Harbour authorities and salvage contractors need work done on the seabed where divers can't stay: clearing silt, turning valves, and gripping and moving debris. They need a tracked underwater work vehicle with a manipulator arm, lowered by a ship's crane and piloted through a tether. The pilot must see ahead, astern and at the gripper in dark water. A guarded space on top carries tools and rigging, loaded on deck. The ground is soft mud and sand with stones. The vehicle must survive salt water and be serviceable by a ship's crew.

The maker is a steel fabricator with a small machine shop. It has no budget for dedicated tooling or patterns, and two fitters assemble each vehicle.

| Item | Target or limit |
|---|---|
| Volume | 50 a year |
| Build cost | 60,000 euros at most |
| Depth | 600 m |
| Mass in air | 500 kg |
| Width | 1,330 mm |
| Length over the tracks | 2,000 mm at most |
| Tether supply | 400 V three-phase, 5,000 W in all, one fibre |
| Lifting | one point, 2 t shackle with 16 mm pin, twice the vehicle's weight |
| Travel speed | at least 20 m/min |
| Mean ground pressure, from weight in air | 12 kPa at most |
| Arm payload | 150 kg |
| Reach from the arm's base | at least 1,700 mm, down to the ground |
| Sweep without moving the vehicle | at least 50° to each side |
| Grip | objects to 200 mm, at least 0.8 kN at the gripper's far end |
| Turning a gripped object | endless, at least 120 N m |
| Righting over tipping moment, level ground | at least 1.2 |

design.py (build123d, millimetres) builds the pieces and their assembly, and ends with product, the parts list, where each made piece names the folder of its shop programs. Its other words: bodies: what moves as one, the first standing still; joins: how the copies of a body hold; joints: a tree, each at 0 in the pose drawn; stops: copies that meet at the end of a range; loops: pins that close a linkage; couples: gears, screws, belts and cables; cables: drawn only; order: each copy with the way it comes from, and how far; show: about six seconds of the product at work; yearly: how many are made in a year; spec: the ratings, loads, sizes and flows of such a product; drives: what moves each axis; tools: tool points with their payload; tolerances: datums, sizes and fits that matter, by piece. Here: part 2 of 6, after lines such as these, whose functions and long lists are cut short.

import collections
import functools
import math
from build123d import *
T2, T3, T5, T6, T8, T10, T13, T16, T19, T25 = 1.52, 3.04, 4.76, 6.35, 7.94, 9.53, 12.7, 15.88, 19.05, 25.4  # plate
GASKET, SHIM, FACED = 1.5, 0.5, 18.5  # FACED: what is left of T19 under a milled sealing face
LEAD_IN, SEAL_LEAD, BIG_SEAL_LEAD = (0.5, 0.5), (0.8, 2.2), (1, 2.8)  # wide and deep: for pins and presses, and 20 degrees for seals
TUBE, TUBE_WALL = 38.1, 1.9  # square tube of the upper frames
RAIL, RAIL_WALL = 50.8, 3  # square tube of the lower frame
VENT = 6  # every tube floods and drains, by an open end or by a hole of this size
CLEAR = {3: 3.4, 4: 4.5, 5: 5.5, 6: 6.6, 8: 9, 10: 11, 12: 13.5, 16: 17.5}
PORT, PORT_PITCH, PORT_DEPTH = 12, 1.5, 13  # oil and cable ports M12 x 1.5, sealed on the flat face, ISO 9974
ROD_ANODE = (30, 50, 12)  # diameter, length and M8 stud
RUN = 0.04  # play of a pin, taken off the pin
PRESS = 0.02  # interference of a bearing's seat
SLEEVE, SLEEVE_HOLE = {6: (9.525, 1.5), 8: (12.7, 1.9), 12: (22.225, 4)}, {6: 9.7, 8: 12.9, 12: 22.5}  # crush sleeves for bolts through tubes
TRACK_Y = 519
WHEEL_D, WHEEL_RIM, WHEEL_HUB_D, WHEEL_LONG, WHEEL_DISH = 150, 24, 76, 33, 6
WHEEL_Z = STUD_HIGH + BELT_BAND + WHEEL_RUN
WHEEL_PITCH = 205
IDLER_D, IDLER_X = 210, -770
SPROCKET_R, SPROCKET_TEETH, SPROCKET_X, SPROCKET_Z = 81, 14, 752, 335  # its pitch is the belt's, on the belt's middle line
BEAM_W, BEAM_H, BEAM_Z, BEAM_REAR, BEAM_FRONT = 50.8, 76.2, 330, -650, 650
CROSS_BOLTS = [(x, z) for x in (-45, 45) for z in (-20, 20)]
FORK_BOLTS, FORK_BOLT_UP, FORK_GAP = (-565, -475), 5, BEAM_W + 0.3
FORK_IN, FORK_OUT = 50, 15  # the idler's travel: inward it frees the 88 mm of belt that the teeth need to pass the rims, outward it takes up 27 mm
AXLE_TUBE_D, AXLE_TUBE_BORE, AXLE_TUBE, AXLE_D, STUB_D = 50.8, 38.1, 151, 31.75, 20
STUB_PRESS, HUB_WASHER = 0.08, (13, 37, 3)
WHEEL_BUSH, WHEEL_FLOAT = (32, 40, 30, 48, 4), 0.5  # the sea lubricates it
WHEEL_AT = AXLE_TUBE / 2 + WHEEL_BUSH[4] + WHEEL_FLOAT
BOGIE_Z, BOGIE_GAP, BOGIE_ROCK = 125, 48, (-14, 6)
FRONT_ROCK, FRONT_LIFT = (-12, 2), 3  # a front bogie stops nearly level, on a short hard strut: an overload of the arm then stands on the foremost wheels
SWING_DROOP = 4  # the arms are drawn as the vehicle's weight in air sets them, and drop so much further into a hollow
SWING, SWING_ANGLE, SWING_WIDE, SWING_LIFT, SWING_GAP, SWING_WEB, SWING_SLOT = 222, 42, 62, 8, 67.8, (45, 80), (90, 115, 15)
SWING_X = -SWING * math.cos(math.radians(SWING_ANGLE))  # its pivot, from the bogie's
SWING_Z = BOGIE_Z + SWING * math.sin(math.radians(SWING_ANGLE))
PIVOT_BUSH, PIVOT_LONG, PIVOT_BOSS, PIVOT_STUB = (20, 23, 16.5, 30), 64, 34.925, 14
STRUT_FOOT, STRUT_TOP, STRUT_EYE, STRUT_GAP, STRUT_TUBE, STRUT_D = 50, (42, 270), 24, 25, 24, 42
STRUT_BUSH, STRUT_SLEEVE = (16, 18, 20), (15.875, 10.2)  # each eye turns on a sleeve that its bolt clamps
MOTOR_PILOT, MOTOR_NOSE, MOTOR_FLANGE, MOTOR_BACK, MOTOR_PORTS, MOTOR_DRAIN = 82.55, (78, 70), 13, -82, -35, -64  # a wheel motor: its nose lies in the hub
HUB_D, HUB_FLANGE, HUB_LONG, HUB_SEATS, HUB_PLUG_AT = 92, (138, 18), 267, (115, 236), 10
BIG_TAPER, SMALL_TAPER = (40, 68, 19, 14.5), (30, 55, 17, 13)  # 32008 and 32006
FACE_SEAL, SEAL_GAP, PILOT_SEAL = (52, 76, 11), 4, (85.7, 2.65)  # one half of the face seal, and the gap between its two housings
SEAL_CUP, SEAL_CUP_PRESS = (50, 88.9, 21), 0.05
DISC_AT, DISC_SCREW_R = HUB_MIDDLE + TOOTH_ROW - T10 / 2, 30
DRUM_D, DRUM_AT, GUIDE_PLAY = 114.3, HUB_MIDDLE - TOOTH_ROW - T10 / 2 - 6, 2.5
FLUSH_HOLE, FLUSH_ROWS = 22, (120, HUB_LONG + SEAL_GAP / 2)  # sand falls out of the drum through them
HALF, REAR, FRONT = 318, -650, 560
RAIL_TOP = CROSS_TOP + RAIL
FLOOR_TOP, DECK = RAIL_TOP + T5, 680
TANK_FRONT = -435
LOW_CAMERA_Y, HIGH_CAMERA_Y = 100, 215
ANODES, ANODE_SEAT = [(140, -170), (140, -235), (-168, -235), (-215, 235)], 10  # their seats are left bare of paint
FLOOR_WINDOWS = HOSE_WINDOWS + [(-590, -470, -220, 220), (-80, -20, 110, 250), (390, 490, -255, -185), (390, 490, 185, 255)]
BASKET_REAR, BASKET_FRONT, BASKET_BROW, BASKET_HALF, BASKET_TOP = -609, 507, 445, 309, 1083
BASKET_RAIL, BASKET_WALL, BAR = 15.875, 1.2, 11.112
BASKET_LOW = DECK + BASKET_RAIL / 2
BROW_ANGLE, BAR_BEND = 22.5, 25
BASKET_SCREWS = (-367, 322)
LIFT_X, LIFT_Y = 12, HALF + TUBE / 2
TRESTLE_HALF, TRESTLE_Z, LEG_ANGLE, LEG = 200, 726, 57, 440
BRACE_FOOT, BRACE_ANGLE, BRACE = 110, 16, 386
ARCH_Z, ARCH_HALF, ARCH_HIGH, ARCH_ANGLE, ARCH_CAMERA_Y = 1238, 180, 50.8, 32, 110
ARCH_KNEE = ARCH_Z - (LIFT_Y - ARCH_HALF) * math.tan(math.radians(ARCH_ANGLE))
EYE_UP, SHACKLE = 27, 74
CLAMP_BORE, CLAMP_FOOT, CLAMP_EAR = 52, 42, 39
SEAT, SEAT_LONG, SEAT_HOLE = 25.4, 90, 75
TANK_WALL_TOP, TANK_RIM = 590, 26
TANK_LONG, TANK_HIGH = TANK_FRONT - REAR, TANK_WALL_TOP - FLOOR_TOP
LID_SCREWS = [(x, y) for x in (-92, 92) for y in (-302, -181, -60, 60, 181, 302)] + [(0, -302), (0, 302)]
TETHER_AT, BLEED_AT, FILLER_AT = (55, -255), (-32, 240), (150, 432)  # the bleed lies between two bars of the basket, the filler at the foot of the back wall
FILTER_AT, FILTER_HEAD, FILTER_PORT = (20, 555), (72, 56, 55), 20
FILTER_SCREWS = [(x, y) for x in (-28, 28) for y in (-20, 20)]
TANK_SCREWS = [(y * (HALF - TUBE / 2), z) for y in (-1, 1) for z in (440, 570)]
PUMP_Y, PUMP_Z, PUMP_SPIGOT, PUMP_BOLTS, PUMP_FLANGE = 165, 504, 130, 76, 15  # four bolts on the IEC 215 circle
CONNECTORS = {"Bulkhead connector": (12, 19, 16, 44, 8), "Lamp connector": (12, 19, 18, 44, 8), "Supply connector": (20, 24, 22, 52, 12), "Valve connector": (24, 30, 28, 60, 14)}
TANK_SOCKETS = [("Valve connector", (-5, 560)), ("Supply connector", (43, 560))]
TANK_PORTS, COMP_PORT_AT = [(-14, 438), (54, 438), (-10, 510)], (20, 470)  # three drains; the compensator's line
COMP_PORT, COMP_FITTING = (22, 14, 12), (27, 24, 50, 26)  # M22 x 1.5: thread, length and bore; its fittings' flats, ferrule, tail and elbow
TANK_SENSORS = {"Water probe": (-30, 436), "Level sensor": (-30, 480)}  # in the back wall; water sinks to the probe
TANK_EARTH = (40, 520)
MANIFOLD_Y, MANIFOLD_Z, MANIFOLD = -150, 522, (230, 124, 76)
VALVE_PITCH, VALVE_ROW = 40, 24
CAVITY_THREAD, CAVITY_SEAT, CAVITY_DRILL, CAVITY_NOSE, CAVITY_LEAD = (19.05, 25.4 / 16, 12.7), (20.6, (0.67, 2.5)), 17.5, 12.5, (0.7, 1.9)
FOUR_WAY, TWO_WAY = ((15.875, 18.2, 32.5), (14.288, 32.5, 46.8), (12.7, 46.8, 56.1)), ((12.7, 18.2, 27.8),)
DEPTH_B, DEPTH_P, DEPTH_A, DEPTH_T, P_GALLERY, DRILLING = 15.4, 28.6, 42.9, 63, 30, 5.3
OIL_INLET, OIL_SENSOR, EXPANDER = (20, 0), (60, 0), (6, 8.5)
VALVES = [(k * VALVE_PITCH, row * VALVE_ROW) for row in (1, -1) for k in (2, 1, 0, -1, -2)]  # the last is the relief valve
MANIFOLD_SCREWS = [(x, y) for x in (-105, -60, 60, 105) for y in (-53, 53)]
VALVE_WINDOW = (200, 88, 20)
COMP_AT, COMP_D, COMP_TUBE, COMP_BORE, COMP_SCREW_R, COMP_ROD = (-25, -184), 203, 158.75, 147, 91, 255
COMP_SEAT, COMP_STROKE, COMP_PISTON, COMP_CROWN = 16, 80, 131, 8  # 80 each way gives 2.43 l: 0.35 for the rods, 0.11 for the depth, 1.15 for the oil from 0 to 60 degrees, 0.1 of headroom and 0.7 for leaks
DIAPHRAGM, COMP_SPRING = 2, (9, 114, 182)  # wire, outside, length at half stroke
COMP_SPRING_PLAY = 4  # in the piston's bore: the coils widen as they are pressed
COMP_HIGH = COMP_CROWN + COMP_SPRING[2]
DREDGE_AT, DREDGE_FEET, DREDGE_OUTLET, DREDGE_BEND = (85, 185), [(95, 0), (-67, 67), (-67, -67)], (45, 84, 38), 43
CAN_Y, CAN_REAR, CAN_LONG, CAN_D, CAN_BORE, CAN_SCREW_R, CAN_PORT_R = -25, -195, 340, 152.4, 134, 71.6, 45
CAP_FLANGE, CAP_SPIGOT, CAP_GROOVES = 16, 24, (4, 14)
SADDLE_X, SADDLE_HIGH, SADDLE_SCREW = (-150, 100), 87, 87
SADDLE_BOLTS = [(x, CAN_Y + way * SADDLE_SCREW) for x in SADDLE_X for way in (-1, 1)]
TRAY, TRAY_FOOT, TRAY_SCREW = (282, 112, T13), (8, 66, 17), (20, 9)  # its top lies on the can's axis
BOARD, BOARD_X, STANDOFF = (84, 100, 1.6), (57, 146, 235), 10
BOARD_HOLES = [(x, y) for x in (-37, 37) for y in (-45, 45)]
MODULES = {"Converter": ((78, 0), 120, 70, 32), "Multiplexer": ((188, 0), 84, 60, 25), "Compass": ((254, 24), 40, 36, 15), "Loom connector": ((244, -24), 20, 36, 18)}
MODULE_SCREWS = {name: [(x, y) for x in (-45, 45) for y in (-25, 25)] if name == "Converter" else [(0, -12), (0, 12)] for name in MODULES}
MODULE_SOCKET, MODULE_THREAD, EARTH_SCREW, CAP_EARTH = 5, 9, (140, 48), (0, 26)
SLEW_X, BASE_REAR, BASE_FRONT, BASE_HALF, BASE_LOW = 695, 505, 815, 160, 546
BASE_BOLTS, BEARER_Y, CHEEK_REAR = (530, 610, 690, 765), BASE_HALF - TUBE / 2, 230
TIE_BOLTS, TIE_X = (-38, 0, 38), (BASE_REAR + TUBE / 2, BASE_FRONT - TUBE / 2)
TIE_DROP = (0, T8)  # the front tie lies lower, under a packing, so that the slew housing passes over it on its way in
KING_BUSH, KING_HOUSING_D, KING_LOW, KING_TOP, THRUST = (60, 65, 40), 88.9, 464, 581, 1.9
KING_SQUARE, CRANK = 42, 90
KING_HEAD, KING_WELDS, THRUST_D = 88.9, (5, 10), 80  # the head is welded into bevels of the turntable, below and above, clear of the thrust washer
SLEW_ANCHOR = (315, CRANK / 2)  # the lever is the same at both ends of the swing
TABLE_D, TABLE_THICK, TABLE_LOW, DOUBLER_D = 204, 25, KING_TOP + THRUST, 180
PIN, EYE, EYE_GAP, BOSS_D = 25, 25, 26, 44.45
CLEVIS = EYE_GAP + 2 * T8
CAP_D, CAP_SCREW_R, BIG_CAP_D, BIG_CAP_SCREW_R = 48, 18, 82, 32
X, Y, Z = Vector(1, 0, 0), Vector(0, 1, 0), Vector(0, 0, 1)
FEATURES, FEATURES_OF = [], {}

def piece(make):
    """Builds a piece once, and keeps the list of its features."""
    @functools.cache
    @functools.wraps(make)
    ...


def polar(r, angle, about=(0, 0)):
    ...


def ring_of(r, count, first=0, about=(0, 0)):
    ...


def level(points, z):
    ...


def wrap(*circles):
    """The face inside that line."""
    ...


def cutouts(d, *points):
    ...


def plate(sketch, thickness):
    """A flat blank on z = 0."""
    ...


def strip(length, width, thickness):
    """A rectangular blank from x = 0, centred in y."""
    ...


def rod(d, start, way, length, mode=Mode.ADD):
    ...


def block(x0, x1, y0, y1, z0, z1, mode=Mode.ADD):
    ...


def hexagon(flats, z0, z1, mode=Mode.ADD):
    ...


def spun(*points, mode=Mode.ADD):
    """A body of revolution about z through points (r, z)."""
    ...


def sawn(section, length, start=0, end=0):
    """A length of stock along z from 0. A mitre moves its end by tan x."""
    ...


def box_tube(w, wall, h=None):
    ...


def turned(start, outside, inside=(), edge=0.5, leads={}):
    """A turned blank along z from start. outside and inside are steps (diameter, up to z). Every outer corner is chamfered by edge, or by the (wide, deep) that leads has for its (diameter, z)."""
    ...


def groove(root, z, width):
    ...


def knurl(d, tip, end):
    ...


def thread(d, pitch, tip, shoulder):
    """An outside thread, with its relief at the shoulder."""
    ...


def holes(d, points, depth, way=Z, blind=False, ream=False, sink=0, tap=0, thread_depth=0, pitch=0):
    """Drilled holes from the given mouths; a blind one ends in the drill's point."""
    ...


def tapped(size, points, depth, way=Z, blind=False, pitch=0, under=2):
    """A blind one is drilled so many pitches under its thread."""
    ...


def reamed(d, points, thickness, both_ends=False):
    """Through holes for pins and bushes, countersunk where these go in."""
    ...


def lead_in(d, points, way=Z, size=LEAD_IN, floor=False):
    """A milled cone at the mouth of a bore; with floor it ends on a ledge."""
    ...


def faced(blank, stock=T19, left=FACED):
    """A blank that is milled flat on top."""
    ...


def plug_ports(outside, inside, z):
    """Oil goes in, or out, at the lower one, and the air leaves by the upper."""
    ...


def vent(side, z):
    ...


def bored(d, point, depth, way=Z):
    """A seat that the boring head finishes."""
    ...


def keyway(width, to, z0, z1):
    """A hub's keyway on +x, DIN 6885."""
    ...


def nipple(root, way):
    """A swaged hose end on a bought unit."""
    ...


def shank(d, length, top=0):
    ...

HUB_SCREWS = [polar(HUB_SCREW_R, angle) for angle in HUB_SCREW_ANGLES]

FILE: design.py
def bogie_plate(rock):
    """The notch between its horns stops on the strut's foot."""
    axles = [(way * WHEEL_PITCH / 2, WHEEL_Z - BOGIE_Z) for way in (-1, 1)]
    foot, half = 180 - SWING_ANGLE, math.degrees(math.asin(STRUT_TUBE / 2 / STRUT_FOOT))
    with BuildSketch() as blank:
        add(wrap((*axles[0], 38), (*axles[1], 38), (*polar(52, 118), 9), (*polar(64, 158), 0)))
        Polygon(*[polar(r, foot - rock[k] + half * (1 - 2 * k)) for r, k in ((37, 0), (37, 1), (90, 1), (90, 0))], align=None, mode=Mode.SUBTRACT)
        cutouts(AXLE_TUBE_D + 0.2, *axles)
        cutouts(PIVOT_BOSS + 0.2, (0, 0))
    plate(blank, T5)


@piece
def make_bogie_plate():
    with BuildPart() as part:
        bogie_plate(BOGIE_ROCK)
    return part.part


@piece
def make_front_bogie_plate():
    with BuildPart() as part:
        bogie_plate(FRONT_ROCK)
    return part.part


@piece
def make_bogie_boss():
    with BuildPart() as part:
        sawn({"type": "round", "d": PIVOT_BOSS}, PIVOT_LONG)
        reamed(PIVOT_BUSH[1], [(0, 0)], PIVOT_LONG, both_ends=True)
    return part.part


@piece
def make_axle_tube():
    half, seat, deep = AXLE_TUBE / 2, WHEEL_BUSH[1], WHEEL_BUSH[2] - WHEEL_BUSH[4] + 1
    with BuildPart() as part:
        turned(-half, [(AXLE_TUBE_D, half)], [(seat, deep - half), (AXLE_TUBE_BORE, half - deep), (seat, half)], edge=0.8)
        holes(VENT, [(0, -AXLE_TUBE_D / 2, 0)], 8, Y)
    return part.part


@piece
def make_axle():
    """The wheels are pressed onto its knurled stubs; their washers seat on its ends, not on the plastic."""
    end = WHEEL_AT + WHEEL_LONG
    with BuildPart() as part:
        turned(-end, [(STUB_D + STUB_PRESS, -WHEEL_AT), (AXLE_D, WHEEL_AT), (STUB_D + STUB_PRESS, end)], edge=1)
        for way in (-1, 1):
            knurl(STUB_D + STUB_PRESS, way * end, way * (WHEEL_AT + 8))
            tapped(12, [(0, 0, way * end)], 28, -way * Z, blind=True)
    return part.part


def wheel(d):
    """Its nose runs against the bush's flange."""
    faces = (WHEEL_LONG - 3 - WHEEL_RIM, WHEEL_LONG - 3)
    turned(0, [(WHEEL_BUSH[3], 3), (WHEEL_HUB_D, faces[0]), (d, faces[1]), (WHEEL_HUB_D, WHEEL_LONG)], [(STUB_D, WHEEL_LONG)], edge=1)
    for z, way in zip(faces, (1, -1)):
        FEATURES.append({"is": "dish", "inner": WHEEL_HUB_D / 2, "outer": d / 2 - 12, "z": z, "way": way, "deep": WHEEL_DISH})
        spun(*[(r, z + way * deep) for r, deep in ((WHEEL_HUB_D / 2, 0), (d / 2 - 12, 0), (d / 2 - 12, WHEEL_DISH), (WHEEL_HUB_D / 2, WHEEL_DISH))], mode=Mode.SUBTRACT)


@piece
def make_road_wheel():
    with BuildPart() as part:
        wheel(WHEEL_D)
    return part.part


@piece
def make_idler_wheel():
    with BuildPart() as part:
        wheel(IDLER_D)
    return part.part


@piece
def make_idler_fork():
    nose = FORK_BOLTS[1] - IDLER_X + FORK_OUT + 18
    with BuildPart() as part:
        with BuildSketch() as blank:
            add(wrap((0, 0, 42), (nose - 6, -16, 6), (nose - 6, 26, 6)))
            cutouts(AXLE_TUBE_D + 0.2, (0, 0))
            with Locations(*[(x - IDLER_X + (FORK_OUT - FORK_IN) / 2, FORK_BOLT_UP) for x in FORK_BOLTS]):
                SlotCenterToCenter(FORK_IN + FORK_OUT, CLEAR[12], mode=Mode.SUBTRACT)
        plate(blank, T6)
    return part.part


STRUT_LOW = polar(STRUT_FOOT, 180 - SWING_ANGLE, (0, BOGIE_Z))
STRUT = math.dist(STRUT_LOW, STRUT_TOP)
STRUT_DROOP, STRUT_STROKE, FRONT_STROKE = [abs(STRUT - math.dist(polar(SWING - STRUT_FOOT, lift - SWING_ANGLE, (SWING_X, SWING_Z)), STRUT_TOP)) for lift in (-SWING_DROOP, SWING_LIFT, FRONT_LIFT)]


@piece
def make_strut_body(stroke):
    with BuildPart() as part:
        rod(STRUT_TUBE + 2, (0, 0, -STRUT_EYE / 2), Z, STRUT_EYE)
        block(0, 18, -8, 8, -STRUT_EYE / 2, STRUT_EYE / 2)
        rod(STRUT_D, (17, 0, 0), X, 80)
        rod(26, (70 - stroke, 0, 0), X, stroke + 10 + STRUT_DROOP, Mode.SUBTRACT)
        rod(12.1, (70, 0, 0), X, 30, Mode.SUBTRACT)
        rod(STRUT_BUSH[1], (0, 0, -20), Z, 40, Mode.SUBTRACT)
    return part.part


@piece
def make_strut_rod():
    with BuildPart() as part:
        rod(25.9, (70, 0, 0), X, 10)
        rod(12, (70, 0, 0), X, STRUT - 70)
        rod(STRUT_TUBE, (STRUT, 0, 0.5 - SWING_GAP / 2), Z, SWING_GAP - 1)
        rod(STRUT_BUSH[1], (STRUT, 0, -40), Z, 80, Mode.SUBTRACT)
    return part.part


@piece
def make_strut_sleeve(long):
    with BuildPart() as part:
        turned(0, [(STRUT_SLEEVE[0], long)], [(STRUT_SLEEVE[1], long)], edge=0.3)
    return part.part


SEAL_FACE, SEAL_DEEP = HUB_LONG + SEAL_GAP / 2, FACE_SEAL[2] - SEAL_GAP / 2


@piece
def make_drive_hub():
    """Its flange takes the motor's pilot, with an O-ring round it, and has a plug above and below; its far end holds one half of the face seal."""
    seat, (flange, thick), (inner, outer), room = BIG_TAPER[1] - PRESS, HUB_FLANGE, HUB_SEATS, MOTOR_NOSE[0] + 2
    with BuildPart() as part:
        turned(0, [(flange, thick), (HUB_D, HUB_LONG)],
               [PILOT_SEAL, (MOTOR_PILOT, 8), (room, inner - BIG_TAPER[2]), (seat, inner), (61, inner + 6), (50, outer - 6), (61, outer), (seat, HUB_LONG - SEAL_DEEP), (FACE_SEAL[1], HUB_LONG)],
               leads={(FACE_SEAL[1], HUB_LONG): SEAL_LEAD})
        holes(CLEAR[8], HUB_SCREWS, thick)
        plug_ports(flange, room, HUB_PLUG_AT)
    return part.part


DRIVE_SHAFT_AT, SHAFT_FLANGE = MOTOR_NOSE[1] + 12, HUB_LONG + SEAL_GAP + SEAL_CUP[2]
CUP_SEAL = SHAFT_FLANGE - 6.5  # the middle of an O-ring's groove, ISO 3601


@piece
def make_drive_shaft():
    start, cone, shoulder, seat = DRIVE_SHAFT_AT, HUB_SEATS[0] - BIG_TAPER[2], HUB_SEATS[1] + BIG_TAPER[2], SEAL_CUP[0] + SEAL_CUP_PRESS
    with BuildPart() as part:
        turned(start, [(BIG_TAPER[0], shoulder), (48, SEAL_FACE + FACE_SEAL[2] - 1), (seat, SHAFT_FLANGE), (80, DISC_AT), (40 - 0.2, DISC_AT + T10)], [(25, start + 48), (0, DISC_AT + T10)])
        thread(40, 1.5, start, cone + 4)
        groove(SEAL_CUP[0] - 3.2, CUP_SEAL - 1.325, 2.65)
        keyway(8.08, 15.8, start, start + 37)  # D10, so that the motor's key slides in
        tapped(8, level(ring_of(DISC_SCREW_R, 6), DISC_AT), DISC_AT - SHAFT_FLANGE, -Z)
    return part.part


@piece
def make_seal_cup():
    """Pressed on against the shaft's flange, it holds the turning half of the face seal."""
    bore, outside, long = SEAL_CUP
    with BuildPart() as part:
        turned(0, [(outside, long)], [(FACE_SEAL[1], SEAL_DEEP), (bore, long)], leads={(FACE_SEAL[1], 0): SEAL_LEAD, (bore, long): SEAL_LEAD})
    return part.part


def sprocket_teeth():
    Circle(SPROCKET_R)
    with PolarLocations(0, SPROCKET_TEETH):
        Polygon((SPROCKET_R - 17, -5), (SPROCKET_R + 1, -12), (SPROCKET_R + 1, 12), (SPROCKET_R - 17, 5), align=None, mode=Mode.SUBTRACT)


@piece
def make_sprocket_disc():
    with BuildPart() as part:
        with BuildSketch() as blank:
            sprocket_teeth()
            cutouts(40, (0, 0))
        plate(blank, T10)
        holes(CLEAR[8], ring_of(DISC_SCREW_R, 6), T10)
    return part.part


@piece
def make_sprocket_ring():
    with BuildPart() as part:
        with BuildSketch() as blank:
            sprocket_teeth()
            cutouts(DRUM_D + 0.3, (0, 0))
        plate(blank, T10)
    return part.part


@piece
def make_guide_ring():
    """Two flank the belt's middle teeth and steer it."""
    with BuildPart() as part:
        with BuildSketch() as blank:
            Circle(SPROCKET_R)
            cutouts(DRUM_D + 0.3, (0, 0))
        plate(blank, T6)
    return part.part


@piece
def make_sprocket_drum():
    with BuildPart() as part:
        sawn({"type": "tube", "d": DRUM_D, "wall": 3}, DISC_AT - DRUM_AT)
        for x, y in ring_of(DRUM_D / 2, 6):
            holes(FLUSH_HOLE, [(x, y, z - DRUM_AT) for z in FLUSH_ROWS], 6, -Vector(x, y).normalized())
    return part.part


@piece
def make_track_motor():
    """Flange face on z = 0; the ports point along -x, the brake is at the rear. It has no shaft seal: its leak oil fills the hub."""
    (nose, long), pilot, corners = MOTOR_NOSE, MOTOR_PILOT / 2 - 0.03, [(x, y, 9) for x, y in HUB_SCREWS]
    with BuildPart() as part:
        with BuildSketch() as flange:
            add(wrap(corners[0], (0, 0, 50), *corners[1:3], (0, 0, 50), corners[3]))
            cutouts(CLEAR[8], *HUB_SCREWS)
        extrude(flange.sketch, amount=MOTOR_FLANGE, dir=-Z)
        spun((0, long), (nose / 2 - 2, long), (nose / 2, long - 2), (nose / 2, 6), (pilot - 1, 6), (pilot, 4), (pilot, -5), (48, -MOTOR_FLANGE), (52, -17), (52, -52), (50, -53), (50, -55), (53, -56),
             (53, MOTOR_BACK + 6), (47, MOTOR_BACK), (0, MOTOR_BACK))
        block(-62, 0, -22, 22, MOTOR_PORTS - 16, MOTOR_PORTS + 16)
        for y in (-12, 12):
            nipple((-62, y, MOTOR_PORTS), -X)
        nipple((-51, 0, MOTOR_DRAIN), -X)
        rod(25.1, (0, 0, long), -Z, 70, Mode.SUBTRACT)
        rod(40.1, (0, 0, long - 26), -Z, 60, Mode.SUBTRACT)
    return part.part


@piece
def make_track_motor_shaft():
    long = MOTOR_NOSE[1]
    with BuildPart() as part:
        rod(25 - 0.02, (0, 0, long - 31), Z, 82)
        rod(40, (0, 0, long - 26.1), -Z, 59.8)
        block(8, 15.5, -3.98, 3.98, DRIVE_SHAFT_AT + 4, DRIVE_SHAFT_AT + 36)
    return part.part


# ================================================================ chassis
CROSS_HALF = TRACK_Y - BEAM_W / 2 - T13
LEG_BOLTS = [(TRESTLE_HALF + (TRESTLE_Z - z) / math.tan(math.radians(LEG_ANGLE)), z) for z in (DECK - TUBE / 2, RAIL_TOP - RAIL / 2)]


@piece
def make_sleeve(size, long):
    with BuildPart() as part:
        sawn({"type": "tube", "d": SLEEVE[size][0], "wall": SLEEVE[size][1]}, long)
    return part.part


@piece
def make_cross_tube():
    with BuildPart() as part:
        sawn(box_tube(RAIL, RAIL_WALL), 2 * CROSS_HALF)
        vent(RAIL, CROSS_HALF)
    return part.part


@piece
def make_cross_flange():
    with BuildPart() as part:
        with BuildSketch() as blank:
            RectangleRounded(126, 74, 6)
        plate(blank, T13)
        tapped(12, CROSS_BOLTS, T13)
    return part.part


@piece
def make_clamp_plate():
    with BuildPart() as part:
        with BuildSketch() as blank:
            RectangleRounded(126, 74, 6)
            cutouts(CLEAR[12], *CROSS_BOLTS)
        plate(blank, T6)
    return part.part


@piece
def make_lower_rail():
    with BuildPart() as part:
        sawn(box_tube(RAIL, RAIL_WALL), FRONT - REAR)
        holes(SLEEVE_HOLE[12], [(-RAIL / 2, 0, LIFT_X + way * LEG_BOLTS[1][0] - REAR) for way in (-1, 1)], RAIL, X)
    return part.part


@piece
def make_lower_cross():
    half = HALF - RAIL
    with BuildPart() as part:
        sawn(box_tube(RAIL, RAIL_WALL), 2 * half)
        holes(SLEEVE_HOLE[8], [(-RAIL / 2, 0, half + way * LOW_CAMERA_Y) for way in (-1, 1)], RAIL, X)
        vent(RAIL, half)
    return part.part


@piece
def make_floor_beam():
    with BuildPart() as part:
        sawn(box_tube(RAIL, RAIL_WALL), 2 * (HALF - RAIL))
        vent(RAIL, HALF - RAIL)
    return part.part


@piece
def make_post():
    with BuildPart() as part:
        sawn(box_tube(TUBE, TUBE_WALL), DECK - TUBE - RAIL_TOP)
        holes(SLEEVE_HOLE[8], [(-TUBE / 2, 0, z - RAIL_TOP) for _, z in TANK_SCREWS[:2]], TUBE, X)
        holes(VENT, [(TUBE / 2, 0, 100)], 4, -X)
    return part.part


@piece
def make_upper_rail():
    with BuildPart() as part:
        sawn(box_tube(TUBE, TUBE_WALL), FRONT - TANK_FRONT)
        holes(SLEEVE_HOLE[12], [(-TUBE / 2, 0, LIFT_X + way * LEG_BOLTS[0][0] - TANK_FRONT) for way in (-1, 1)], TUBE, X)
        holes(SLEEVE_HOLE[6], [(way * (BASKET_HALF - HALF + TUBE / 2), -TUBE / 2, x - TANK_FRONT) for x in BASKET_SCREWS for way in (-1, 1)], TUBE, Y)
    return part.part


@piece
def make_upper_cross():
    half = HALF - TUBE
    with BuildPart() as part:
        sawn(box_tube(TUBE, TUBE_WALL), 2 * half)
        for way, size in ((1, 8), (-1, 6)):  # for a camera, and for the tie of the arm's hoses
            holes(SLEEVE_HOLE[size], [(-TUBE / 2, 0, half + way * HIGH_CAMERA_Y)], TUBE, X)
        vent(TUBE, half)
    return part.part


COMP_SCREWS = ring_of(COMP_SCREW_R, 4, 45)
FLOOR_FRONT = FRONT - TUBE - 0.5


@piece
def make_floor():
    with BuildPart() as part:
        with BuildSketch() as blank:
            for (x0, x1, y0, y1), r, mode in [((REAR + TUBE, FLOOR_FRONT, TUBE + 1 - HALF, HALF - TUBE - 1), 4, Mode.ADD)] + [(window, 12, Mode.SUBTRACT) for window in FLOOR_WINDOWS]:
                with Locations(((x0 + x1) / 2, (y0 + y1) / 2)):
                    RectangleRounded(x1 - x0, y1 - y0, r, mode=mode)
            cutouts(COMP_TUBE + 1, COMP_AT)
            cutouts(74, DREDGE_AT)
            cutouts(CLEAR[8], *SADDLE_BOLTS, *ANODES, *ring_of(COMP_SCREW_R, 4, 45, COMP_AT), *[(DREDGE_AT[0] + x, DREDGE_AT[1] + y) for x, y in DREDGE_FEET])
        plate(blank, T5)
    return part.part


@piece
def make_arm_cheek():
    with BuildPart() as part:
        with BuildSketch() as blank:
            Polygon((CHEEK_REAR, FLOOR_TOP), (FLOOR_FRONT + 0.5, FLOOR_TOP), (FLOOR_FRONT + 0.5, RAIL_TOP), (FRONT + 20, RAIL_TOP), (BASE_FRONT, BASE_LOW - TUBE), (BASE_FRONT, BASE_LOW - 4),
                    (BASE_REAR - 25, BASE_LOW - 4), (CHEEK_REAR, 480), align=None)
        plate(blank, T6)
    return part.part


@piece
def make_bearer():
    with BuildPart() as part:
        sawn(box_tube(TUBE, RAIL_WALL), BASE_FRONT - BASE_REAR)
        holes(SLEEVE_HOLE[12], [(-TUBE / 2, 0, x - BASE_REAR) for x in BASE_BOLTS], TUBE, X)
    return part.part


@piece
def make_bearer_tie():
    half = BEARER_Y - TUBE / 2
    with BuildPart() as part:
        sawn(box_tube(TUBE, RAIL_WALL), 2 * half)
        holes(SLEEVE_HOLE[8], [(-TUBE / 2, 0, half + y) for y in TIE_BOLTS], TUBE, X)
        vent(TUBE, 40)
    return part.part


@piece
def make_tie_packing():
    with BuildPart() as part:
        with BuildSketch() as blank:
            RectangleRounded(TUBE - 8, 2 * TIE_BOLTS[-1] + 30, 4)
            cutouts(CLEAR[8], *[(0, y) for y in TIE_BOLTS])
        plate(blank, TIE_DROP[1])
    return part.part


@piece
def make_anchor_plate():
    x, y = SLEW_ANCHOR
    with BuildPart() as part:
        with BuildSketch() as blank:
            add(wrap((CHEEK_REAR + 6, -BASE_HALF, 0), (x - 30, -BASE_HALF, 0), (x, y, 26), (x - 20, BASE_HALF, 0), (CHEEK_REAR + 6, BASE_HALF, 0)))
        plate(blank, T8)
        reamed(PIN, [SLEW_ANCHOR], T8)
    return part.part


@piece
def make_lamp_seat():
    with BuildPart() as part:
        sawn(box_tube(SEAT, TUBE_WALL), SEAT_LONG)
        holes(SLEEVE_HOLE[8], [(-SEAT / 2, 0, SEAT_HOLE)], SEAT, X)
    return part.part


@piece
def make_anode():
    with BuildPart() as part:
        with BuildSketch():
            SlotOverall(120, 50)
        extrude(amount=24, taper=8)
        rod(CLEAR[8], (0, 0, 0), Z, 24, Mode.SUBTRACT)
        rod(20, (0, 0, ANODE_SEAT), Z, 14, Mode.SUBTRACT)
    return part.part


# ================================================================ basket
BROW_LEAN = math.radians(BROW_ANGLE)
KNEE_Z = BASKET_TOP - (BASKET_FRONT - BASKET_BROW) / math.tan(BROW_LEAN)
KNEE_CUT = BAR_BEND * math.tan(BROW_LEAN / 2)
FRONT_BAR = (KNEE_Z - DECK - BASKET_RAIL - KNEE_CUT, (BASKET_TOP - KNEE_Z) / math.cos(BROW_LEAN) - BASKET_RAIL / 2 - KNEE_CUT)  # its two straights


@piece
def make_basket_sill():
    long = BASKET_FRONT - BASKET_REAR + BASKET_RAIL
    with BuildPart() as part:
        sawn(box_tube(BASKET_RAIL, BASKET_WALL), long)
        holes(SLEEVE_HOLE[6], [(-BASKET_RAIL / 2, 0, x - BASKET_REAR + BASKET_RAIL / 2) for x in BASKET_SCREWS], BASKET_RAIL, X)
    return part.part


@piece
def make_basket_rim():
    with BuildPart() as part:
        sawn(box_tube(BASKET_RAIL, BASKET_WALL), BASKET_BROW - BASKET_RAIL / 2 / math.cos(BROW_LEAN) - BASKET_REAR + BASKET_RAIL / 2, end=-BROW_ANGLE)
    return part.part


@piece
def make_basket_end_rail():
    with BuildPart() as part:
        sawn(box_tube(BASKET_RAIL, BASKET_WALL), 2 * BASKET_HALF - BASKET_RAIL)
        holes(4, [(-BASKET_RAIL / 2, 0, BASKET_HALF - BASKET_RAIL / 2)], 3, X)  # floods it
    return part.part


@piece
def make_basket_brow():
    with BuildPart() as part:
        sawn(box_tube(BASKET_RAIL, BASKET_WALL), 2 * BASKET_HALF + BASKET_RAIL)
    return part.part


@piece
def make_upright_bar():
    with BuildPart() as part:
        sawn({"type": "round", "d": BAR}, BASKET_TOP - BASKET_LOW - BASKET_RAIL)
    return part.part


@piece
def make_cross_bar():
    with BuildPart() as part:
        sawn({"type": "round", "d": BAR}, 2 * BASKET_HALF - BASKET_RAIL)
    return part.part


@piece
def make_front_bar():
    with BuildPart() as part:
        with BuildLine(Plane.XZ) as path:
            Line((0, 0), (0, FRONT_BAR[0]))
            CenterArc((-BAR_BEND, FRONT_BAR[0]), BAR_BEND, 0, BROW_ANGLE)
            knee = polar(BAR_BEND, BROW_ANGLE, (-BAR_BEND, FRONT_BAR[0]))
            Line(knee, polar(FRONT_BAR[1], 90 + BROW_ANGLE, knee))
        with BuildSketch():
            Circle(BAR / 2)
        sweep(path=path.line)
    return part.part


# ================================================================ lifting frame
FRAME_TUBE = box_tube(TUBE, TUBE_WALL)
ARCH_BAR = {"type": "rect", "w": TUBE, "h": TUBE}  # solid, for twice the vehicle's weight on the crane
KNEE_MITRE = (90 - ARCH_ANGLE) / 2


@piece
def make_trestle_top():
    with BuildPart() as part:
        sawn(FRAME_TUBE, 2 * TRESTLE_HALF, -LEG_ANGLE / 2, LEG_ANGLE / 2)
    return part.part


@piece
def make_trestle_leg():
    with BuildPart() as part:
        sawn(FRAME_TUBE, LEG, -LEG_ANGLE / 2)
        holes(SLEEVE_HOLE[12], [(0, -TUBE / 2, (TRESTLE_Z - z) / math.sin(math.radians(LEG_ANGLE))) for _, z in LEG_BOLTS], TUBE, Y)
    return part.part


@piece
def make_trestle_post():
    with BuildPart() as part:
        sawn(box_tube(TUBE, RAIL_WALL), ARCH_KNEE - TRESTLE_Z - TUBE / 2, end=KNEE_MITRE)
        vent(TUBE, 40)
    return part.part


SCARF = Plane((TUBE / 2 - BRACE_FOOT) * Vector(math.cos(math.radians(BRACE_ANGLE)), 0, -math.sin(math.radians(BRACE_ANGLE))), z_dir=(math.cos(math.radians(BRACE_ANGLE)), 0, -math.sin(math.radians(BRACE_ANGLE))))


@piece
def make_trestle_brace():
    with BuildPart() as part:
        sawn(FRAME_TUBE, BRACE, -BRACE_ANGLE)
        split(bisect_by=SCARF, keep=Keep.TOP)
        vent(TUBE, 40)
    return part.part


@piece
def make_arch_rafter():
    with BuildPart() as part:
        sawn(ARCH_BAR, (LIFT_Y - ARCH_HALF) / math.cos(math.radians(ARCH_ANGLE)), -KNEE_MITRE, ARCH_ANGLE / 2)
    return part.part


@piece
def make_arch_top():
    with BuildPart() as part:
        sawn({**ARCH_BAR, "w": ARCH_HIGH}, 2 * ARCH_HALF, -ARCH_ANGLE / 2, ARCH_ANGLE / 2)
        holes(CLEAR[8], [(-ARCH_HIGH / 2, 0, ARCH_HALF + way * ARCH_CAMERA_Y) for way in (-1, 1)], ARCH_HIGH, X)
    return part.part


@piece
def make_lifting_eye():
    with BuildPart() as part:
        with BuildSketch() as blank:
            add(wrap((-56, 0, 0), (56, 0, 0), (56, 4, 0), (0, EYE_UP, 26), (-56, 4, 0)))
            cutouts(16.5, (0, EYE_UP))  # for the pin of a 2 t shackle
        plate(blank, T16)
    return part.part


@piece
def make_shackle_bow():
    """Its pin lies along z, its crown on +x."""
    with BuildPart() as part:
        with BuildLine(Plane.XZ) as path:
            Line((10, 15), (SHACKLE - 15, 15))
            ThreePointArc((SHACKLE - 15, 15), (SHACKLE, 0), (SHACKLE - 15, -15))
            Line((SHACKLE - 15, -15), (10, -15))
        with BuildSketch(Plane((10, 0, 15), z_dir=X)):
            Circle(6.5)
        sweep(path=path.line)
        for z in (8.2, -21.8):
            rod(32, (0, 0, z), Z, 13.6)
        rod(16.2, (0, 0, 0), Z, 30, Mode.SUBTRACT)
        rod(16, (0, 0, 0), -Z, 30, Mode.SUBTRACT)
    return part.part


@piece
def make_shackle_pin():
    with BuildPart() as part:
        shank(16, 44)
        rod(24, (0, 0, 0), Z, 4)
        block(-10, 10, -3, 3, 4, 18)
    return part.part


# ================================================================ lamps and cameras: along z, clamped at z = 0
@piece
def make_clamp():
    with BuildPart() as part:
        with BuildSketch() as blank:
            add(wrap((-17, -CLAMP_FOOT, 0), (17, -CLAMP_FOOT, 0), (0, 0, 34)))
            with Locations((0, CLAMP_EAR - 4)):
                Rectangle(22, 22)
            cutouts(CLAMP_BORE + 0.1, (0, 0))
            Rectangle(2, 50, align=(Align.CENTER, Align.MIN), mode=Mode.SUBTRACT)
        plate(blank, T13)
        holes(CLEAR[5], [(11, CLAMP_EAR + 1, T13 / 2)], 10, -X)
        tapped(5, [(-11, CLAMP_EAR + 1, T13 / 2)], 10, X)
        tapped(8, [(0, -CLAMP_FOOT, T13 / 2)], CLAMP_FOOT - CLAMP_BORE / 2 + 0.5, Y)
    return part.part


LAMP_TAIL, CAMERA_TAIL, WRIST_LAMP_TAIL = -40, -100, -78


@piece
def make_flood_lamp():
    with BuildPart() as part:
        spun((0, LAMP_TAIL), (5, LAMP_TAIL), (10, -22), (10, -12), (24, -12), (26, -10), (26, 12), (40, 26), (50, 38), (50, 44), (48, 45), (48, 48), (50, 49), (50, 54), (54, 55), (54, 73), (52, 75), (44, 75), (44, 64), (0, 64))
    return part.part


@piece
def make_wrist_lamp():
    with BuildPart() as part:
        spun((0, WRIST_LAMP_TAIL), (5, WRIST_LAMP_TAIL), (11, -44), (11, -22), (20, -22), (20, 0), (33, 0), (38, 6), (38, 56), (36, 58), (30, 58), (30, 50), (0, 50))
    return part.part


@piece
def make_camera():
    with BuildPart() as part:
        spun((0, CAMERA_TAIL), (5, CAMERA_TAIL), (11, -64), (11, -48), (25, -48), (26, -47), (26, 16), (34, 19), (34, 44), (33, 45), (33, 47), (35, 48), (35, 63), (33, 65), (24, 65), (24, 57), (0, 57))
    return part.part

@piece
def make_window(d):
    with BuildPart() as part:
        rod(d, (0, 0, 0), Z, 6)
    return part.part


# ================================================================ power pack
def manifold_on_wall(x, y):
    return MANIFOLD_Y - x, MANIFOLD_Z + y


PUMP_SCREWS = [(PUMP_Y + a * PUMP_BOLTS, PUMP_Z + b * PUMP_BOLTS) for a in (-1, 1) for b in (-1, 1)]


def tank_wall():
    with Locations((0, FLOOR_TOP + TANK_HIGH / 2)):
        Rectangle(2 * HALF, TANK_HIGH)


@piece
def make_tank_bulkhead():
    """Drawn in the vehicle's y and z; its front is on top, and is machined after welding."""
    with BuildPart() as part:
        with BuildSketch() as blank:
            tank_wall()
            with Locations((MANIFOLD_Y, MANIFOLD_Z)):
                RectangleRounded(*VALVE_WINDOW, mode=Mode.SUBTRACT)
            cutouts(PUMP_SPIGOT - 4, (PUMP_Y, PUMP_Z))
        faced(blank)
        bored(PUMP_SPIGOT, (PUMP_Y, PUMP_Z, FACED), FACED, -Z)
        lead_in(PUMP_SPIGOT, [(PUMP_Y, PUMP_Z, FACED)], -Z, BIG_SEAL_LEAD)
        tapped(8, level(TANK_SCREWS + [manifold_on_wall(*p) for p in MANIFOLD_SCREWS], FACED), 13, -Z, blind=True)
        tapped(10, level(PUMP_SCREWS, FACED), 12.3, -Z, blind=True, under=1.5)
        tapped(PORT, level(TANK_PORTS, FACED), FACED, -Z, pitch=PORT_PITCH)
        tapped(COMP_PORT[0], [(*COMP_PORT_AT, FACED)], FACED, -Z, pitch=PORT_PITCH)
        for name, at in TANK_SOCKETS:
            tapped(CONNECTORS[name][0], [(*at, FACED)], FACED, -Z, pitch=PORT_PITCH)
        tapped(4, [TANK_EARTH], 8, blind=True)
    return part.part


@piece
def make_tank_bottom():
    with BuildPart() as part:
        strip(TANK_LONG - 2 * FACED, 2 * HALF, T6)
    return part.part


@piece
def make_tank_back():
    """Drawn as seen from behind. The pump's oil goes out through it to the filter, and comes back."""
    y, z = FILTER_AT
    with BuildPart() as part:
        with BuildSketch() as blank:
            tank_wall()
        faced(blank)
        tapped(PORT, level([(FILTER_PORT - y, z), (-FILTER_PORT - y, z), *[(-across, up) for across, up in (FILLER_AT, *TANK_SENSORS.values())]], FACED), FACED, -Z, pitch=PORT_PITCH)
        tapped(6, [(across - y, up + z, FACED) for across, up in FILTER_SCREWS], 12, -Z, blind=True)
    return part.part


@piece
def make_tank_side():
    with BuildPart() as part:
        strip(TANK_LONG - 2 * FACED, TANK_HIGH - T6, T6)
    return part.part


def tank_top(open_middle, screw=0):
    RectangleRounded(TANK_LONG, 2 * HALF, 3)
    if open_middle:
        RectangleRounded(TANK_LONG - 2 * TANK_RIM, 2 * HALF - 2 * TANK_RIM, 12, mode=Mode.SUBTRACT)
    if screw:
        cutouts(screw, *LID_SCREWS)


@piece
def make_tank_rim():
    with BuildPart() as part:
        with BuildSketch() as blank:
            tank_top(True)
        faced(blank)
        tapped(6, level(LID_SCREWS, FACED), 13, -Z, blind=True)
    return part.part


@piece
def make_lid_gasket():
    with BuildPart() as part:
        with BuildSketch() as blank:
            tank_top(True, CLEAR[6])
        plate(blank, GASKET)
    return part.part


@piece
def make_tank_lid():
    with BuildPart() as part:
        with BuildSketch() as blank:
            tank_top(False)
        plate(blank, T13)
        holes(CLEAR[6], LID_SCREWS, T13)
        tapped(20, [TETHER_AT], T13, pitch=PORT_PITCH)
        tapped(PORT, [BLEED_AT], T13, pitch=PORT_PITCH)
    return part.part


@piece
def make_tether_socket():
    with BuildPart() as part:
        shank(20, 14)
        hexagon(36, 0, 10)
        rod(32, (0, 0, 10), Z, 38)
        rod(28, (0, 0, 31), -X, 50)
        rod(20, (-50, 0, 31), X, 18, Mode.SUBTRACT)
    return part.part


@piece
def make_tank_relief():
    """Its knob lifts it, to let the air out. If the compensator ran empty, it would open inward before the sea could crush the tank."""
    with BuildPart() as part:
        shank(PORT, 11)
        hexagon(19, 0, 8)
        spun((0, 8), (9, 8), (9, 26), (3, 28), (3, 31), (7, 31), (7, 36), (0, 36))
    return part.part


@piece
def make_fill_coupling():
    with BuildPart() as part:
        shank(PORT, 11)
        hexagon(22, 0, 12)
        spun((0, 12), (11, 12), (11, 26), (12, 26), (12, 48), (10, 50), (0, 50))
    return part.part


@piece
def make_pressure_filter():
    """Its head lies on z = 0 with an O-ring at each port; the bowl unscrews toward -y."""
    wide, high, deep = FILTER_HEAD
    with BuildPart() as part:
        block(-wide / 2, wide / 2, -high / 2, high / 2, 0, deep)
        rod(52, (0, -high / 2, deep - 26.5), -Y, 95)
        with BuildSketch(Plane((0, -high / 2 - 95, deep - 26.5), X, -Y)):
            RegularPolygon(12, 6, major_radius=False)
        extrude(amount=10)
        for x, y in FILTER_SCREWS:
            rod(CLEAR[6], (x, y, 0), Z, deep, Mode.SUBTRACT)
        for way in (-1, 1):
            rod(8, (way * FILTER_PORT, 0, 0), Z, 20, Mode.SUBTRACT)
    return part.part


@piece
def make_pump_motor():
    """Flange face on z = 0, body toward +z."""
    with BuildPart() as part:
        with BuildSketch():
            RectangleRounded(184, 180, 12)
            cutouts(CLEAR[10], *[(y - PUMP_Y, z - PUMP_Z) for y, z in PUMP_SCREWS])
        extrude(amount=PUMP_FLANGE)
        spun((0, -16), (64, -16), (PUMP_SPIGOT / 2 - 0.05, -15), (PUMP_SPIGOT / 2 - 0.05, -10.5), (62.2, -10.5), (62.2, -5.8), (PUMP_SPIGOT / 2 - 0.05, -5.8), (PUMP_SPIGOT / 2 - 0.05, 0), (84, 0), (84, 40), (81, 42), (81, 300), (84, 302), (84, 335), (76, 345), (0, 345))
        rod(18, (0, 0, -16), Z, 34, Mode.SUBTRACT)  # the hollow shaft takes the pump's
        for y in (-36, 36):
            rod(8, (0, y, -16), Z, 18, Mode.SUBTRACT)
        rod(16, (51, 0, -16), -Z, 14)
    return part.part


@piece
def make_gear_pump():
    """Flange face on z = 0, body toward +z, with its suction strainer."""
    with BuildPart() as part:
        with BuildSketch():
            SlotOverall(96, 76, rotation=90)
            cutouts(CLEAR[8], (0, -36), (0, 36))
        extrude(amount=12)
        with BuildSketch():
            RectangleRounded(76, 54, 14)
        extrude(amount=92)
        rod(18, (0, 0, 0), -Z, 30)
        rod(20, (-14, 0, 92), Z, 12)
        rod(42, (-14, 0, 104), Z, 66)
        nipple((22, 0, 92), Z)
    return part.part


WORK_PORTS = [(x, math.copysign(MANIFOLD[1] / 2, y), -depth) for x, y in VALVES[:-1] for depth in (DEPTH_A, DEPTH_B)]
GALLERY_ENDS = [(way * MANIFOLD[0] / 2, y, -depth) for way in (-1, 1) for y, depth in ((-VALVE_ROW, DEPTH_T), (0, P_GALLERY), (VALVE_ROW, DEPTH_T))]
CROSS_DRILLINGS = [(x, math.copysign(MANIFOLD[1] / 2, y), -DEPTH_P) for x, y in VALVES[:-1]] + [(VALVES[-1][0], -MANIFOLD[1] / 2, -depth) for depth in (P_GALLERY, DEPTH_B)]


def cavities(points, lands, nose):
    d, pitch, deep = CAVITY_THREAD
    holes(CAVITY_DRILL, points, lands[0][1], -Z, blind=True, tap=d, thread_depth=deep, pitch=pitch)
    lead_in(CAVITY_SEAT[0], points, -Z, CAVITY_SEAT[1], floor=True)
    for land, start, end in lands:
        holes(land, points, end + 0.5, -Z, blind=True, ream=True)
        lead_in(land, level(points, -start - 0.3 * (CAVITY_DRILL - land - 2) * (lands == TWO_WAY)), -Z, CAVITY_LEAD)
    holes(CAVITY_NOSE, points, nose, -Z, blind=True)


@piece
def make_manifold():
    """The face z = 0 lies on the tank. The pressure gallery runs between the rows and feeds each cavity by a plugged drilling; a return gallery runs under each row."""
    long, high, thick = MANIFOLD

    def port(points, way, d, depth):
        tapped(PORT, points, PORT_DEPTH, way, True, PORT_PITCH)
        holes(d, points, depth, way)
    with BuildPart() as part:
        block(-long / 2, long / 2, -high / 2, high / 2, -thick, 0)
        holes(CLEAR[8], MANIFOLD_SCREWS, thick, -Z)
        cavities(VALVES[:-1], FOUR_WAY, DEPTH_T)
        cavities(VALVES[-1:], TWO_WAY, P_GALLERY + 6)
        for way in (-1, 1):
            port([p for p in GALLERY_ENDS if p[0] * way > 0], -way * X, 10.5, long / 2 + 1 - 4 * way)  # the two drills meet beside the middle drilling
        for way in (-1, 1):
            port([p for p in WORK_PORTS if p[1] * way > 0], -way * Y, DRILLING, high / 2 - VALVE_ROW - 4)
            mouths = [p for p in CROSS_DRILLINGS if p[1] * way > 0]
            holes(EXPANDER[0], mouths, EXPANDER[1] + 0.5, -way * Y, blind=True)
            holes(DRILLING, mouths, high / 2 - 2, -way * Y)
        port([OIL_INLET, OIL_SENSOR], -Z, 7, P_GALLERY - 2)
        holes(7, [(-VALVE_PITCH / 2, way * VALVE_ROW) for way in (-1, 1)], DEPTH_T - 1, -Z)
        holes(7, [(VALVES[-1][0], 0)], DEPTH_B + 4, -Z, blind=True)
    return part.part


@piece
def make_manifold_gasket():
    with BuildPart() as part:
        with BuildSketch() as blank:
            RectangleRounded(*MANIFOLD[:2], 4)
            RectangleRounded(*VALVE_WINDOW, mode=Mode.SUBTRACT)
            cutouts(CLEAR[8], *MANIFOLD_SCREWS)
        plate(blank, GASKET)
    return part.part


@piece
def make_cartridge(lands, coils):
    """Each land carries an O-ring and its back-up rings; the oil goes round the necks between them."""
    with BuildPart() as part:
        shank(CAVITY_THREAD[0], 10.2)
        rod(10, (0, 0, 0), -Z, lands[-1][1] + 9)
        for d, start, _ in lands:
            rod(d - 0.04, (0, 0, -start - 3.5), -Z, 4)
        hexagon(24, 0, 9)
        rod(16, (0, 0, 9), Z, 7 + 44 * coils)
        for k in range(coils):
            rod(36, (0, 0, 10 + 44 * k), Z, 42)
    return part.part


@piece
def make_oil_sensor():
    with BuildPart() as part:
        shank(PORT, 11)
        hexagon(19, 0, 8)
        rod(18, (0, 0, 8), Z, 36)
    return part.part


BOWL_FLOOR = COMP_SEAT - COMP_STROKE
BOWL_LOW = BOWL_FLOOR - COMP_PORT[1] - 2


@piece
def make_compensator_bowl():
    """Hangs through the floor, on which its flange lies at z = 0."""
    with BuildPart() as part:
        turned(BOWL_LOW, [(COMP_TUBE, 0), (COMP_D, COMP_SEAT + 6)], [(0, BOWL_FLOOR), (COMP_BORE, COMP_SEAT), (COMP_TUBE + 0.4, COMP_SEAT + 6)], edge=1)
        tapped(COMP_PORT[0], [(0, 0, BOWL_LOW)], BOWL_FLOOR - BOWL_LOW, pitch=PORT_PITCH)
        holes(CLEAR[8], level(COMP_SCREWS, COMP_SEAT + 6), COMP_SEAT + 6, -Z)
    return part.part


@piece
def make_diaphragm():
    """At half stroke. Its fold rolls between the piston's skirt and the tube."""
    piston, bore, fold, wall = COMP_PISTON / 2, COMP_BORE / 2, COMP_STROKE / 2, 1.2
    with BuildPart() as part:
        with BuildSketch(Plane.XZ):
            Rectangle(COMP_TUBE / 2, DIAPHRAGM, align=Align.MIN)
            for wide, mode in ((bore - piston, Mode.ADD), (bore - piston - 2 * wall, Mode.SUBTRACT)):
                with Locations(((piston + bore) / 2, 0)):
                    SlotCenterToCenter(2 * fold, wide, rotation=90, mode=mode)
            Rectangle(COMP_TUBE, COMP_STROKE, align=Align.MIN, mode=Mode.INTERSECT)
        revolve(axis=Axis.Z)
    return part.part


@piece
def make_compensator_tube():
    with BuildPart() as part:
        turned(0, [(COMP_TUBE, COMP_HIGH)], [(COMP_BORE, COMP_HIGH)], edge=1)
    return part.part


@piece
def make_compensator_piston():
    """Its skirt stops on the lid before the spring is solid."""
    high = COMP_HIGH - COMP_STROKE
    with BuildPart() as part:
        turned(0, [(COMP_PISTON, high)], [(0, COMP_CROWN), (COMP_SPRING[1] + COMP_SPRING_PLAY, high)], edge=1)
    return part.part


@piece
def make_compensator_lid():
    with BuildPart() as part:
        with BuildSketch() as blank:
            add(wrap(*[(x, y, 14) for x, y in COMP_SCREWS]))
            cutouts(30, (0, 0))  # the sea comes in here, and a rule reads the oil's level
        plate(blank, T13)
        holes(CLEAR[8], COMP_SCREWS, T13)
    return part.part


@piece
def make_compensator_spring():
    wire, outer, fitted = COMP_SPRING
    with BuildPart() as part:
        spun((outer / 2 - wire, 0), (outer / 2, 0), (outer / 2, fitted), (outer / 2 - wire, fitted))
    return part.part


@piece
def make_dredge_pump():
    """Stands on z = 0 and sucks from below. Its swan neck delivers along +y, over the track."""
    (x, knee, low), r = DREDGE_OUTLET, DREDGE_BEND
    with BuildPart() as part:
        spun((27, -70), (34, -70), (34, 0), (78, 0), (85, 10), (85, 62), (78, 72), (42, 78), (42, 100), (52, 104), (52, 190), (46, 196), (0, 196), (0, 66), (76, 60), (76, 12), (27, 8))
        with BuildLine(Plane.YZ.offset(x)) as neck:
            Line((30, low), (knee, low))
            CenterArc((knee, low + r), r, -90, 90)
            CenterArc((knee + 2 * r, low + r), r, 180, -90)
        for d, mode in ((60, Mode.ADD), (50, Mode.SUBTRACT)):
            with BuildSketch(Plane((x, 30, low), z_dir=Y)):
                Circle(d / 2)
            sweep(path=neck.line, mode=mode)
        rod(144, (0, 0, 12), Z, 48, Mode.SUBTRACT)
        for x, y in DREDGE_FEET:
            add(Solid.extrude(wrap((x * 0.8, y * 0.8, 14), (x, y, 12)), Z * 8))
            rod(CLEAR[8], (x, y, 0), Z, 8, Mode.SUBTRACT)
        block(-58, 0, -24, 24, 150, 182)
        for y in (-12, 12):
            nipple((-58, y, 166), -X)
    return part.part


# ================================================================ electronics can
CAN_SCREWS, JACKING_HOLES = ring_of(CAN_SCREW_R, 6), ring_of(CAN_SCREW_R, 2, 30)  # two of its own screws push a cap off
REAR_SOCKETS = [("Lamp connector", (48, 9)), ("Bulkhead connector", (42, -23)), ("Valve connector", (20, 41)), ("Supply connector", (-25, 39)), ("Bulkhead connector", (-48, 9)), ("Bulkhead connector", (-42, -23))]
FRONT_SOCKETS = [("Bulkhead connector" if k in (2, 5, 7) else "Lamp connector", at) for k, at in enumerate(ring_of(CAN_PORT_R, 8, 22.5))] + [("Bulkhead connector", (0, -17))]
DEPTH_PORT, TEST_PORT = (-16, -45), (16, -45)


@piece
def make_can_tube():
    land = CAP_SPIGOT + 2
    with BuildPart() as part:
        turned(0, [(CAN_D, CAN_LONG)], [(CAN_BORE, land), (CAN_D - 2 * 9.525, CAN_LONG - land), (CAN_BORE, CAN_LONG)], 1, {(CAN_BORE, z): BIG_SEAL_LEAD for z in (0, CAN_LONG)})
        tapped(5, CAN_SCREWS, 12, Z, blind=True)
        tapped(5, level(CAN_SCREWS, CAN_LONG), 12, -Z, blind=True)
    return part.part


def can_cap(ports):
    """Seats on z = 0, the spigot toward -z. ports: thread, hole and place."""
    turned(-CAP_SPIGOT, [(CAN_BORE - 0.08, 0), (CAN_D, CAP_FLANGE)])
    for z in CAP_GROOVES:
        groove(CAN_BORE - 5.7, -z - 4.8, 4.8)  # O-ring of 3.53, ISO 3601
    holes(CLEAR[5], level(CAN_SCREWS, CAP_FLANGE), CAP_FLANGE, -Z)
    tapped(5, level(JACKING_HOLES, CAP_FLANGE), CAP_FLANGE, -Z)
    for d, hole, at in ports:
        tapped(d, [(*at, CAP_FLANGE)], PORT_DEPTH + 0.5, -Z, True, PORT_PITCH)
        holes(hole, [(*at, CAP_FLANGE)], CAP_FLANGE + CAP_SPIGOT, -Z)
    tapped(4, [(*CAP_EARTH, -CAP_SPIGOT)], 8, Z, blind=True)


def ports_for(sockets):
    return [(CONNECTORS[name][0], CONNECTORS[name][4], at) for name, at in sockets]


@piece
def make_can_cap():
    with BuildPart() as part:
        can_cap(ports_for(FRONT_SOCKETS))
    return part.part


@piece
def make_rear_can_cap():
    with BuildPart() as part:
        can_cap(ports_for(REAR_SOCKETS) + [(PORT, 8, DEPTH_PORT), (PORT, 8, TEST_PORT)])
        tapped(6, [(way * TRAY_SCREW[0], TRAY_SCREW[1], -CAP_SPIGOT) for way in (-1, 1)], 14, Z, blind=True)
        tapped(8, [(0, 0, CAP_FLANGE)], ROD_ANODE[2] + 2, -Z, blind=True)
    return part.part


TRAY_STANDOFFS = [(at + x, y) for at in BOARD_X for x, y in BOARD_HOLES]
TRAY_MODULE_SCREWS = [(at[0] + x, at[1] + y) for name, (at, *_) in MODULES.items() for x, y in MODULE_SCREWS[name]]


@piece
def make_tray():
    """Leads the converter's 75 W through its foot into the rear cap, with 30 K of rise."""
    (long, wide, thick), (foot, across, high) = TRAY, TRAY_FOOT
    with BuildPart() as part:
        block(0, long, -wide / 2, wide / 2, 0, thick)
        block(0, foot, -across / 2, across / 2, thick, thick + high)
        holes(CLEAR[6], [(0, way * TRAY_SCREW[0], thick + TRAY_SCREW[1]) for way in (-1, 1)], foot, X)
        holes(CLEAR[4], TRAY_MODULE_SCREWS, thick)
        tapped(3, level(TRAY_STANDOFFS, thick), 6, -Z, blind=True)
        tapped(4, [EARTH_SCREW], 7, blind=True)
    return part.part


@piece
def make_driver_board():
    with BuildPart() as part:
        with BuildSketch():
            Rectangle(*BOARD[:2])
            cutouts(3.2, *BOARD_HOLES)
        extrude(amount=BOARD[2])
    return part.part


@piece
def make_module(name):
    """Hangs under z = 0, with keyed sockets along both sides. The loom connector's plug, with the front cap's leads, points along +x."""
    _, long, wide, high = MODULES[name]
    with BuildPart() as part:
        with BuildSketch():
            RectangleRounded(long, wide, 3)
        extrude(amount=-high)
        block(4 - long / 2, long / 2 - 4, -wide / 2 - MODULE_SOCKET, wide / 2 + MODULE_SOCKET, -13, -5)
        if name == "Loom connector":
            block(0, long / 2 + 2 * MODULE_SOCKET, -12, 12, 1 - high, -1)
        for x, y in MODULE_SCREWS[name]:
            rod(4, (x, y, 0), -Z, MODULE_THREAD, Mode.SUBTRACT)
    return part.part


@piece
def make_depth_sensor():
    with BuildPart() as part:
        shank(PORT, 11)
        hexagon(19, 0, 8)
        rod(16, (0, 0, 8), Z, 18)
        rod(4, (0, 0, 20), Z, 6, Mode.SUBTRACT)
    return part.part


@piece
def make_saddle():
    with BuildPart() as part:
        with BuildSketch() as blank:
            Rectangle(2 * SADDLE_SCREW + 22, SADDLE_HIGH - 1, align=(Align.CENTER, Align.MIN))
            cutouts(CAN_D, (0, SADDLE_HIGH))
        plate(blank, T19)
        holes(CLEAR[8], [(way * SADDLE_SCREW, 0, T19 / 2) for way in (-1, 1)], SADDLE_HIGH - 1, Y)
    return part.part


# ================================================================ arm
@piece
def make_base_plate():
    with BuildPart() as part:
        with BuildSketch() as blank:
            with Locations(((BASE_REAR + BASE_FRONT) / 2 - SLEW_X, 0)):
                RectangleRounded(BASE_FRONT - BASE_REAR, 2 * BASE_HALF, 4)
            cutouts(KING_HOUSING_D + 0.3, (0, 0))
        plate(blank, T16)
        holes(CLEAR[12], [(x - SLEW_X, way * BEARER_Y) for x in BASE_BOLTS for way in (-1, 1)], T16)
        holes(CLEAR[8], [(x - SLEW_X, y) for x in TIE_X for y in TIE_BOLTS], T16)
    return part.part


@piece
def make_base_doubler():
    with BuildPart() as part:
        with BuildSketch() as blank:
            Circle(DOUBLER_D / 2)
            cutouts(KING_HOUSING_D + 0.3, (0, 0))
        plate(blank, T16)
    return part.part


@piece
def make_slew_housing():
    long = KING_TOP - KING_LOW
    with BuildPart() as part:
        turned(0, [(KING_HOUSING_D, long)], [(KING_BUSH[1] - 0.6, long)], edge=1)
        bored(KING_BUSH[1], (0, 0, long), long, -Z)
    return part.part


@piece
def make_thrust_washer():
    with BuildPart() as part:
        with BuildSketch() as blank:
            Circle(THRUST_D / 2)
            cutouts(KING_BUSH[0] + 0.5, (0, 0))
        plate(blank, THRUST)
    return part.part


@piece
def make_kingpin():
    journal = TABLE_LOW - KING_LOW + 0.4
    with BuildPart() as part:
        turned(-CLEVIS + 0.3, [(KING_BUSH[0] - 0.05, journal), (KING_HEAD, journal + TABLE_THICK)], edge=1)
        with BuildSketch(Plane.XY.offset(-CLEVIS)):
            Circle(40)
            Rectangle(KING_SQUARE - 2 * RUN, KING_SQUARE - 2 * RUN, mode=Mode.SUBTRACT)
        extrude(amount=CLEVIS, mode=Mode.SUBTRACT)
        tapped(12, [(0, 0, -CLEVIS + 0.3)], 22, blind=True)
    return part.part


@piece
def make_kingpin_washer():
    with BuildPart() as part:
        with BuildSketch() as blank:
            Circle(32)
            cutouts(CLEAR[12], (0, 0))
        plate(blank, T6)
    return part.part


def square_hole(long):
    FEATURES.append({"is": "broach", "section": {"type": "rect", "w": KING_SQUARE, "h": KING_SQUARE}, "from": 0, "to": long})
    block(-KING_SQUARE / 2, KING_SQUARE / 2, -KING_SQUARE / 2, KING_SQUARE / 2, 0, long, Mode.SUBTRACT)


@piece
def make_crank_plate():
    with BuildPart() as part:
        with BuildSketch() as blank:
            add(wrap((0, 0, 46), (CRANK, 0, 24)))
            cutouts(KING_SQUARE - 0.5, (0, 0))
        plate(blank, T8)
        reamed(PIN, [(CRANK, 0)], T8)
        square_hole(T8)
    return part.part


@piece
def make_crank_hub():
    with BuildPart() as part:
        turned(0, [(66.675, EYE_GAP)], [(KING_SQUARE - 1.5, EYE_GAP)])
        square_hole(EYE_GAP)
    return part.part


@piece
def make_turntable():
    bore = KING_HEAD + 0.2
    with BuildPart() as part:
        turned(0, [(TABLE_D, TABLE_THICK)], [(bore, TABLE_THICK)], 1, {(bore, z): (bevel, bevel) for z, bevel in zip((0, TABLE_THICK), KING_WELDS)})
    return part.part


def pin_seats(points, thickness, r=CAP_SCREW_R, count=4):
    """Reamed holes for arm pins, with the threads for their caps."""
    reamed(PIN, points, thickness)
    tapped(4, [p for point in points for p in ring_of(r, count, 180 / count, point)], thickness)
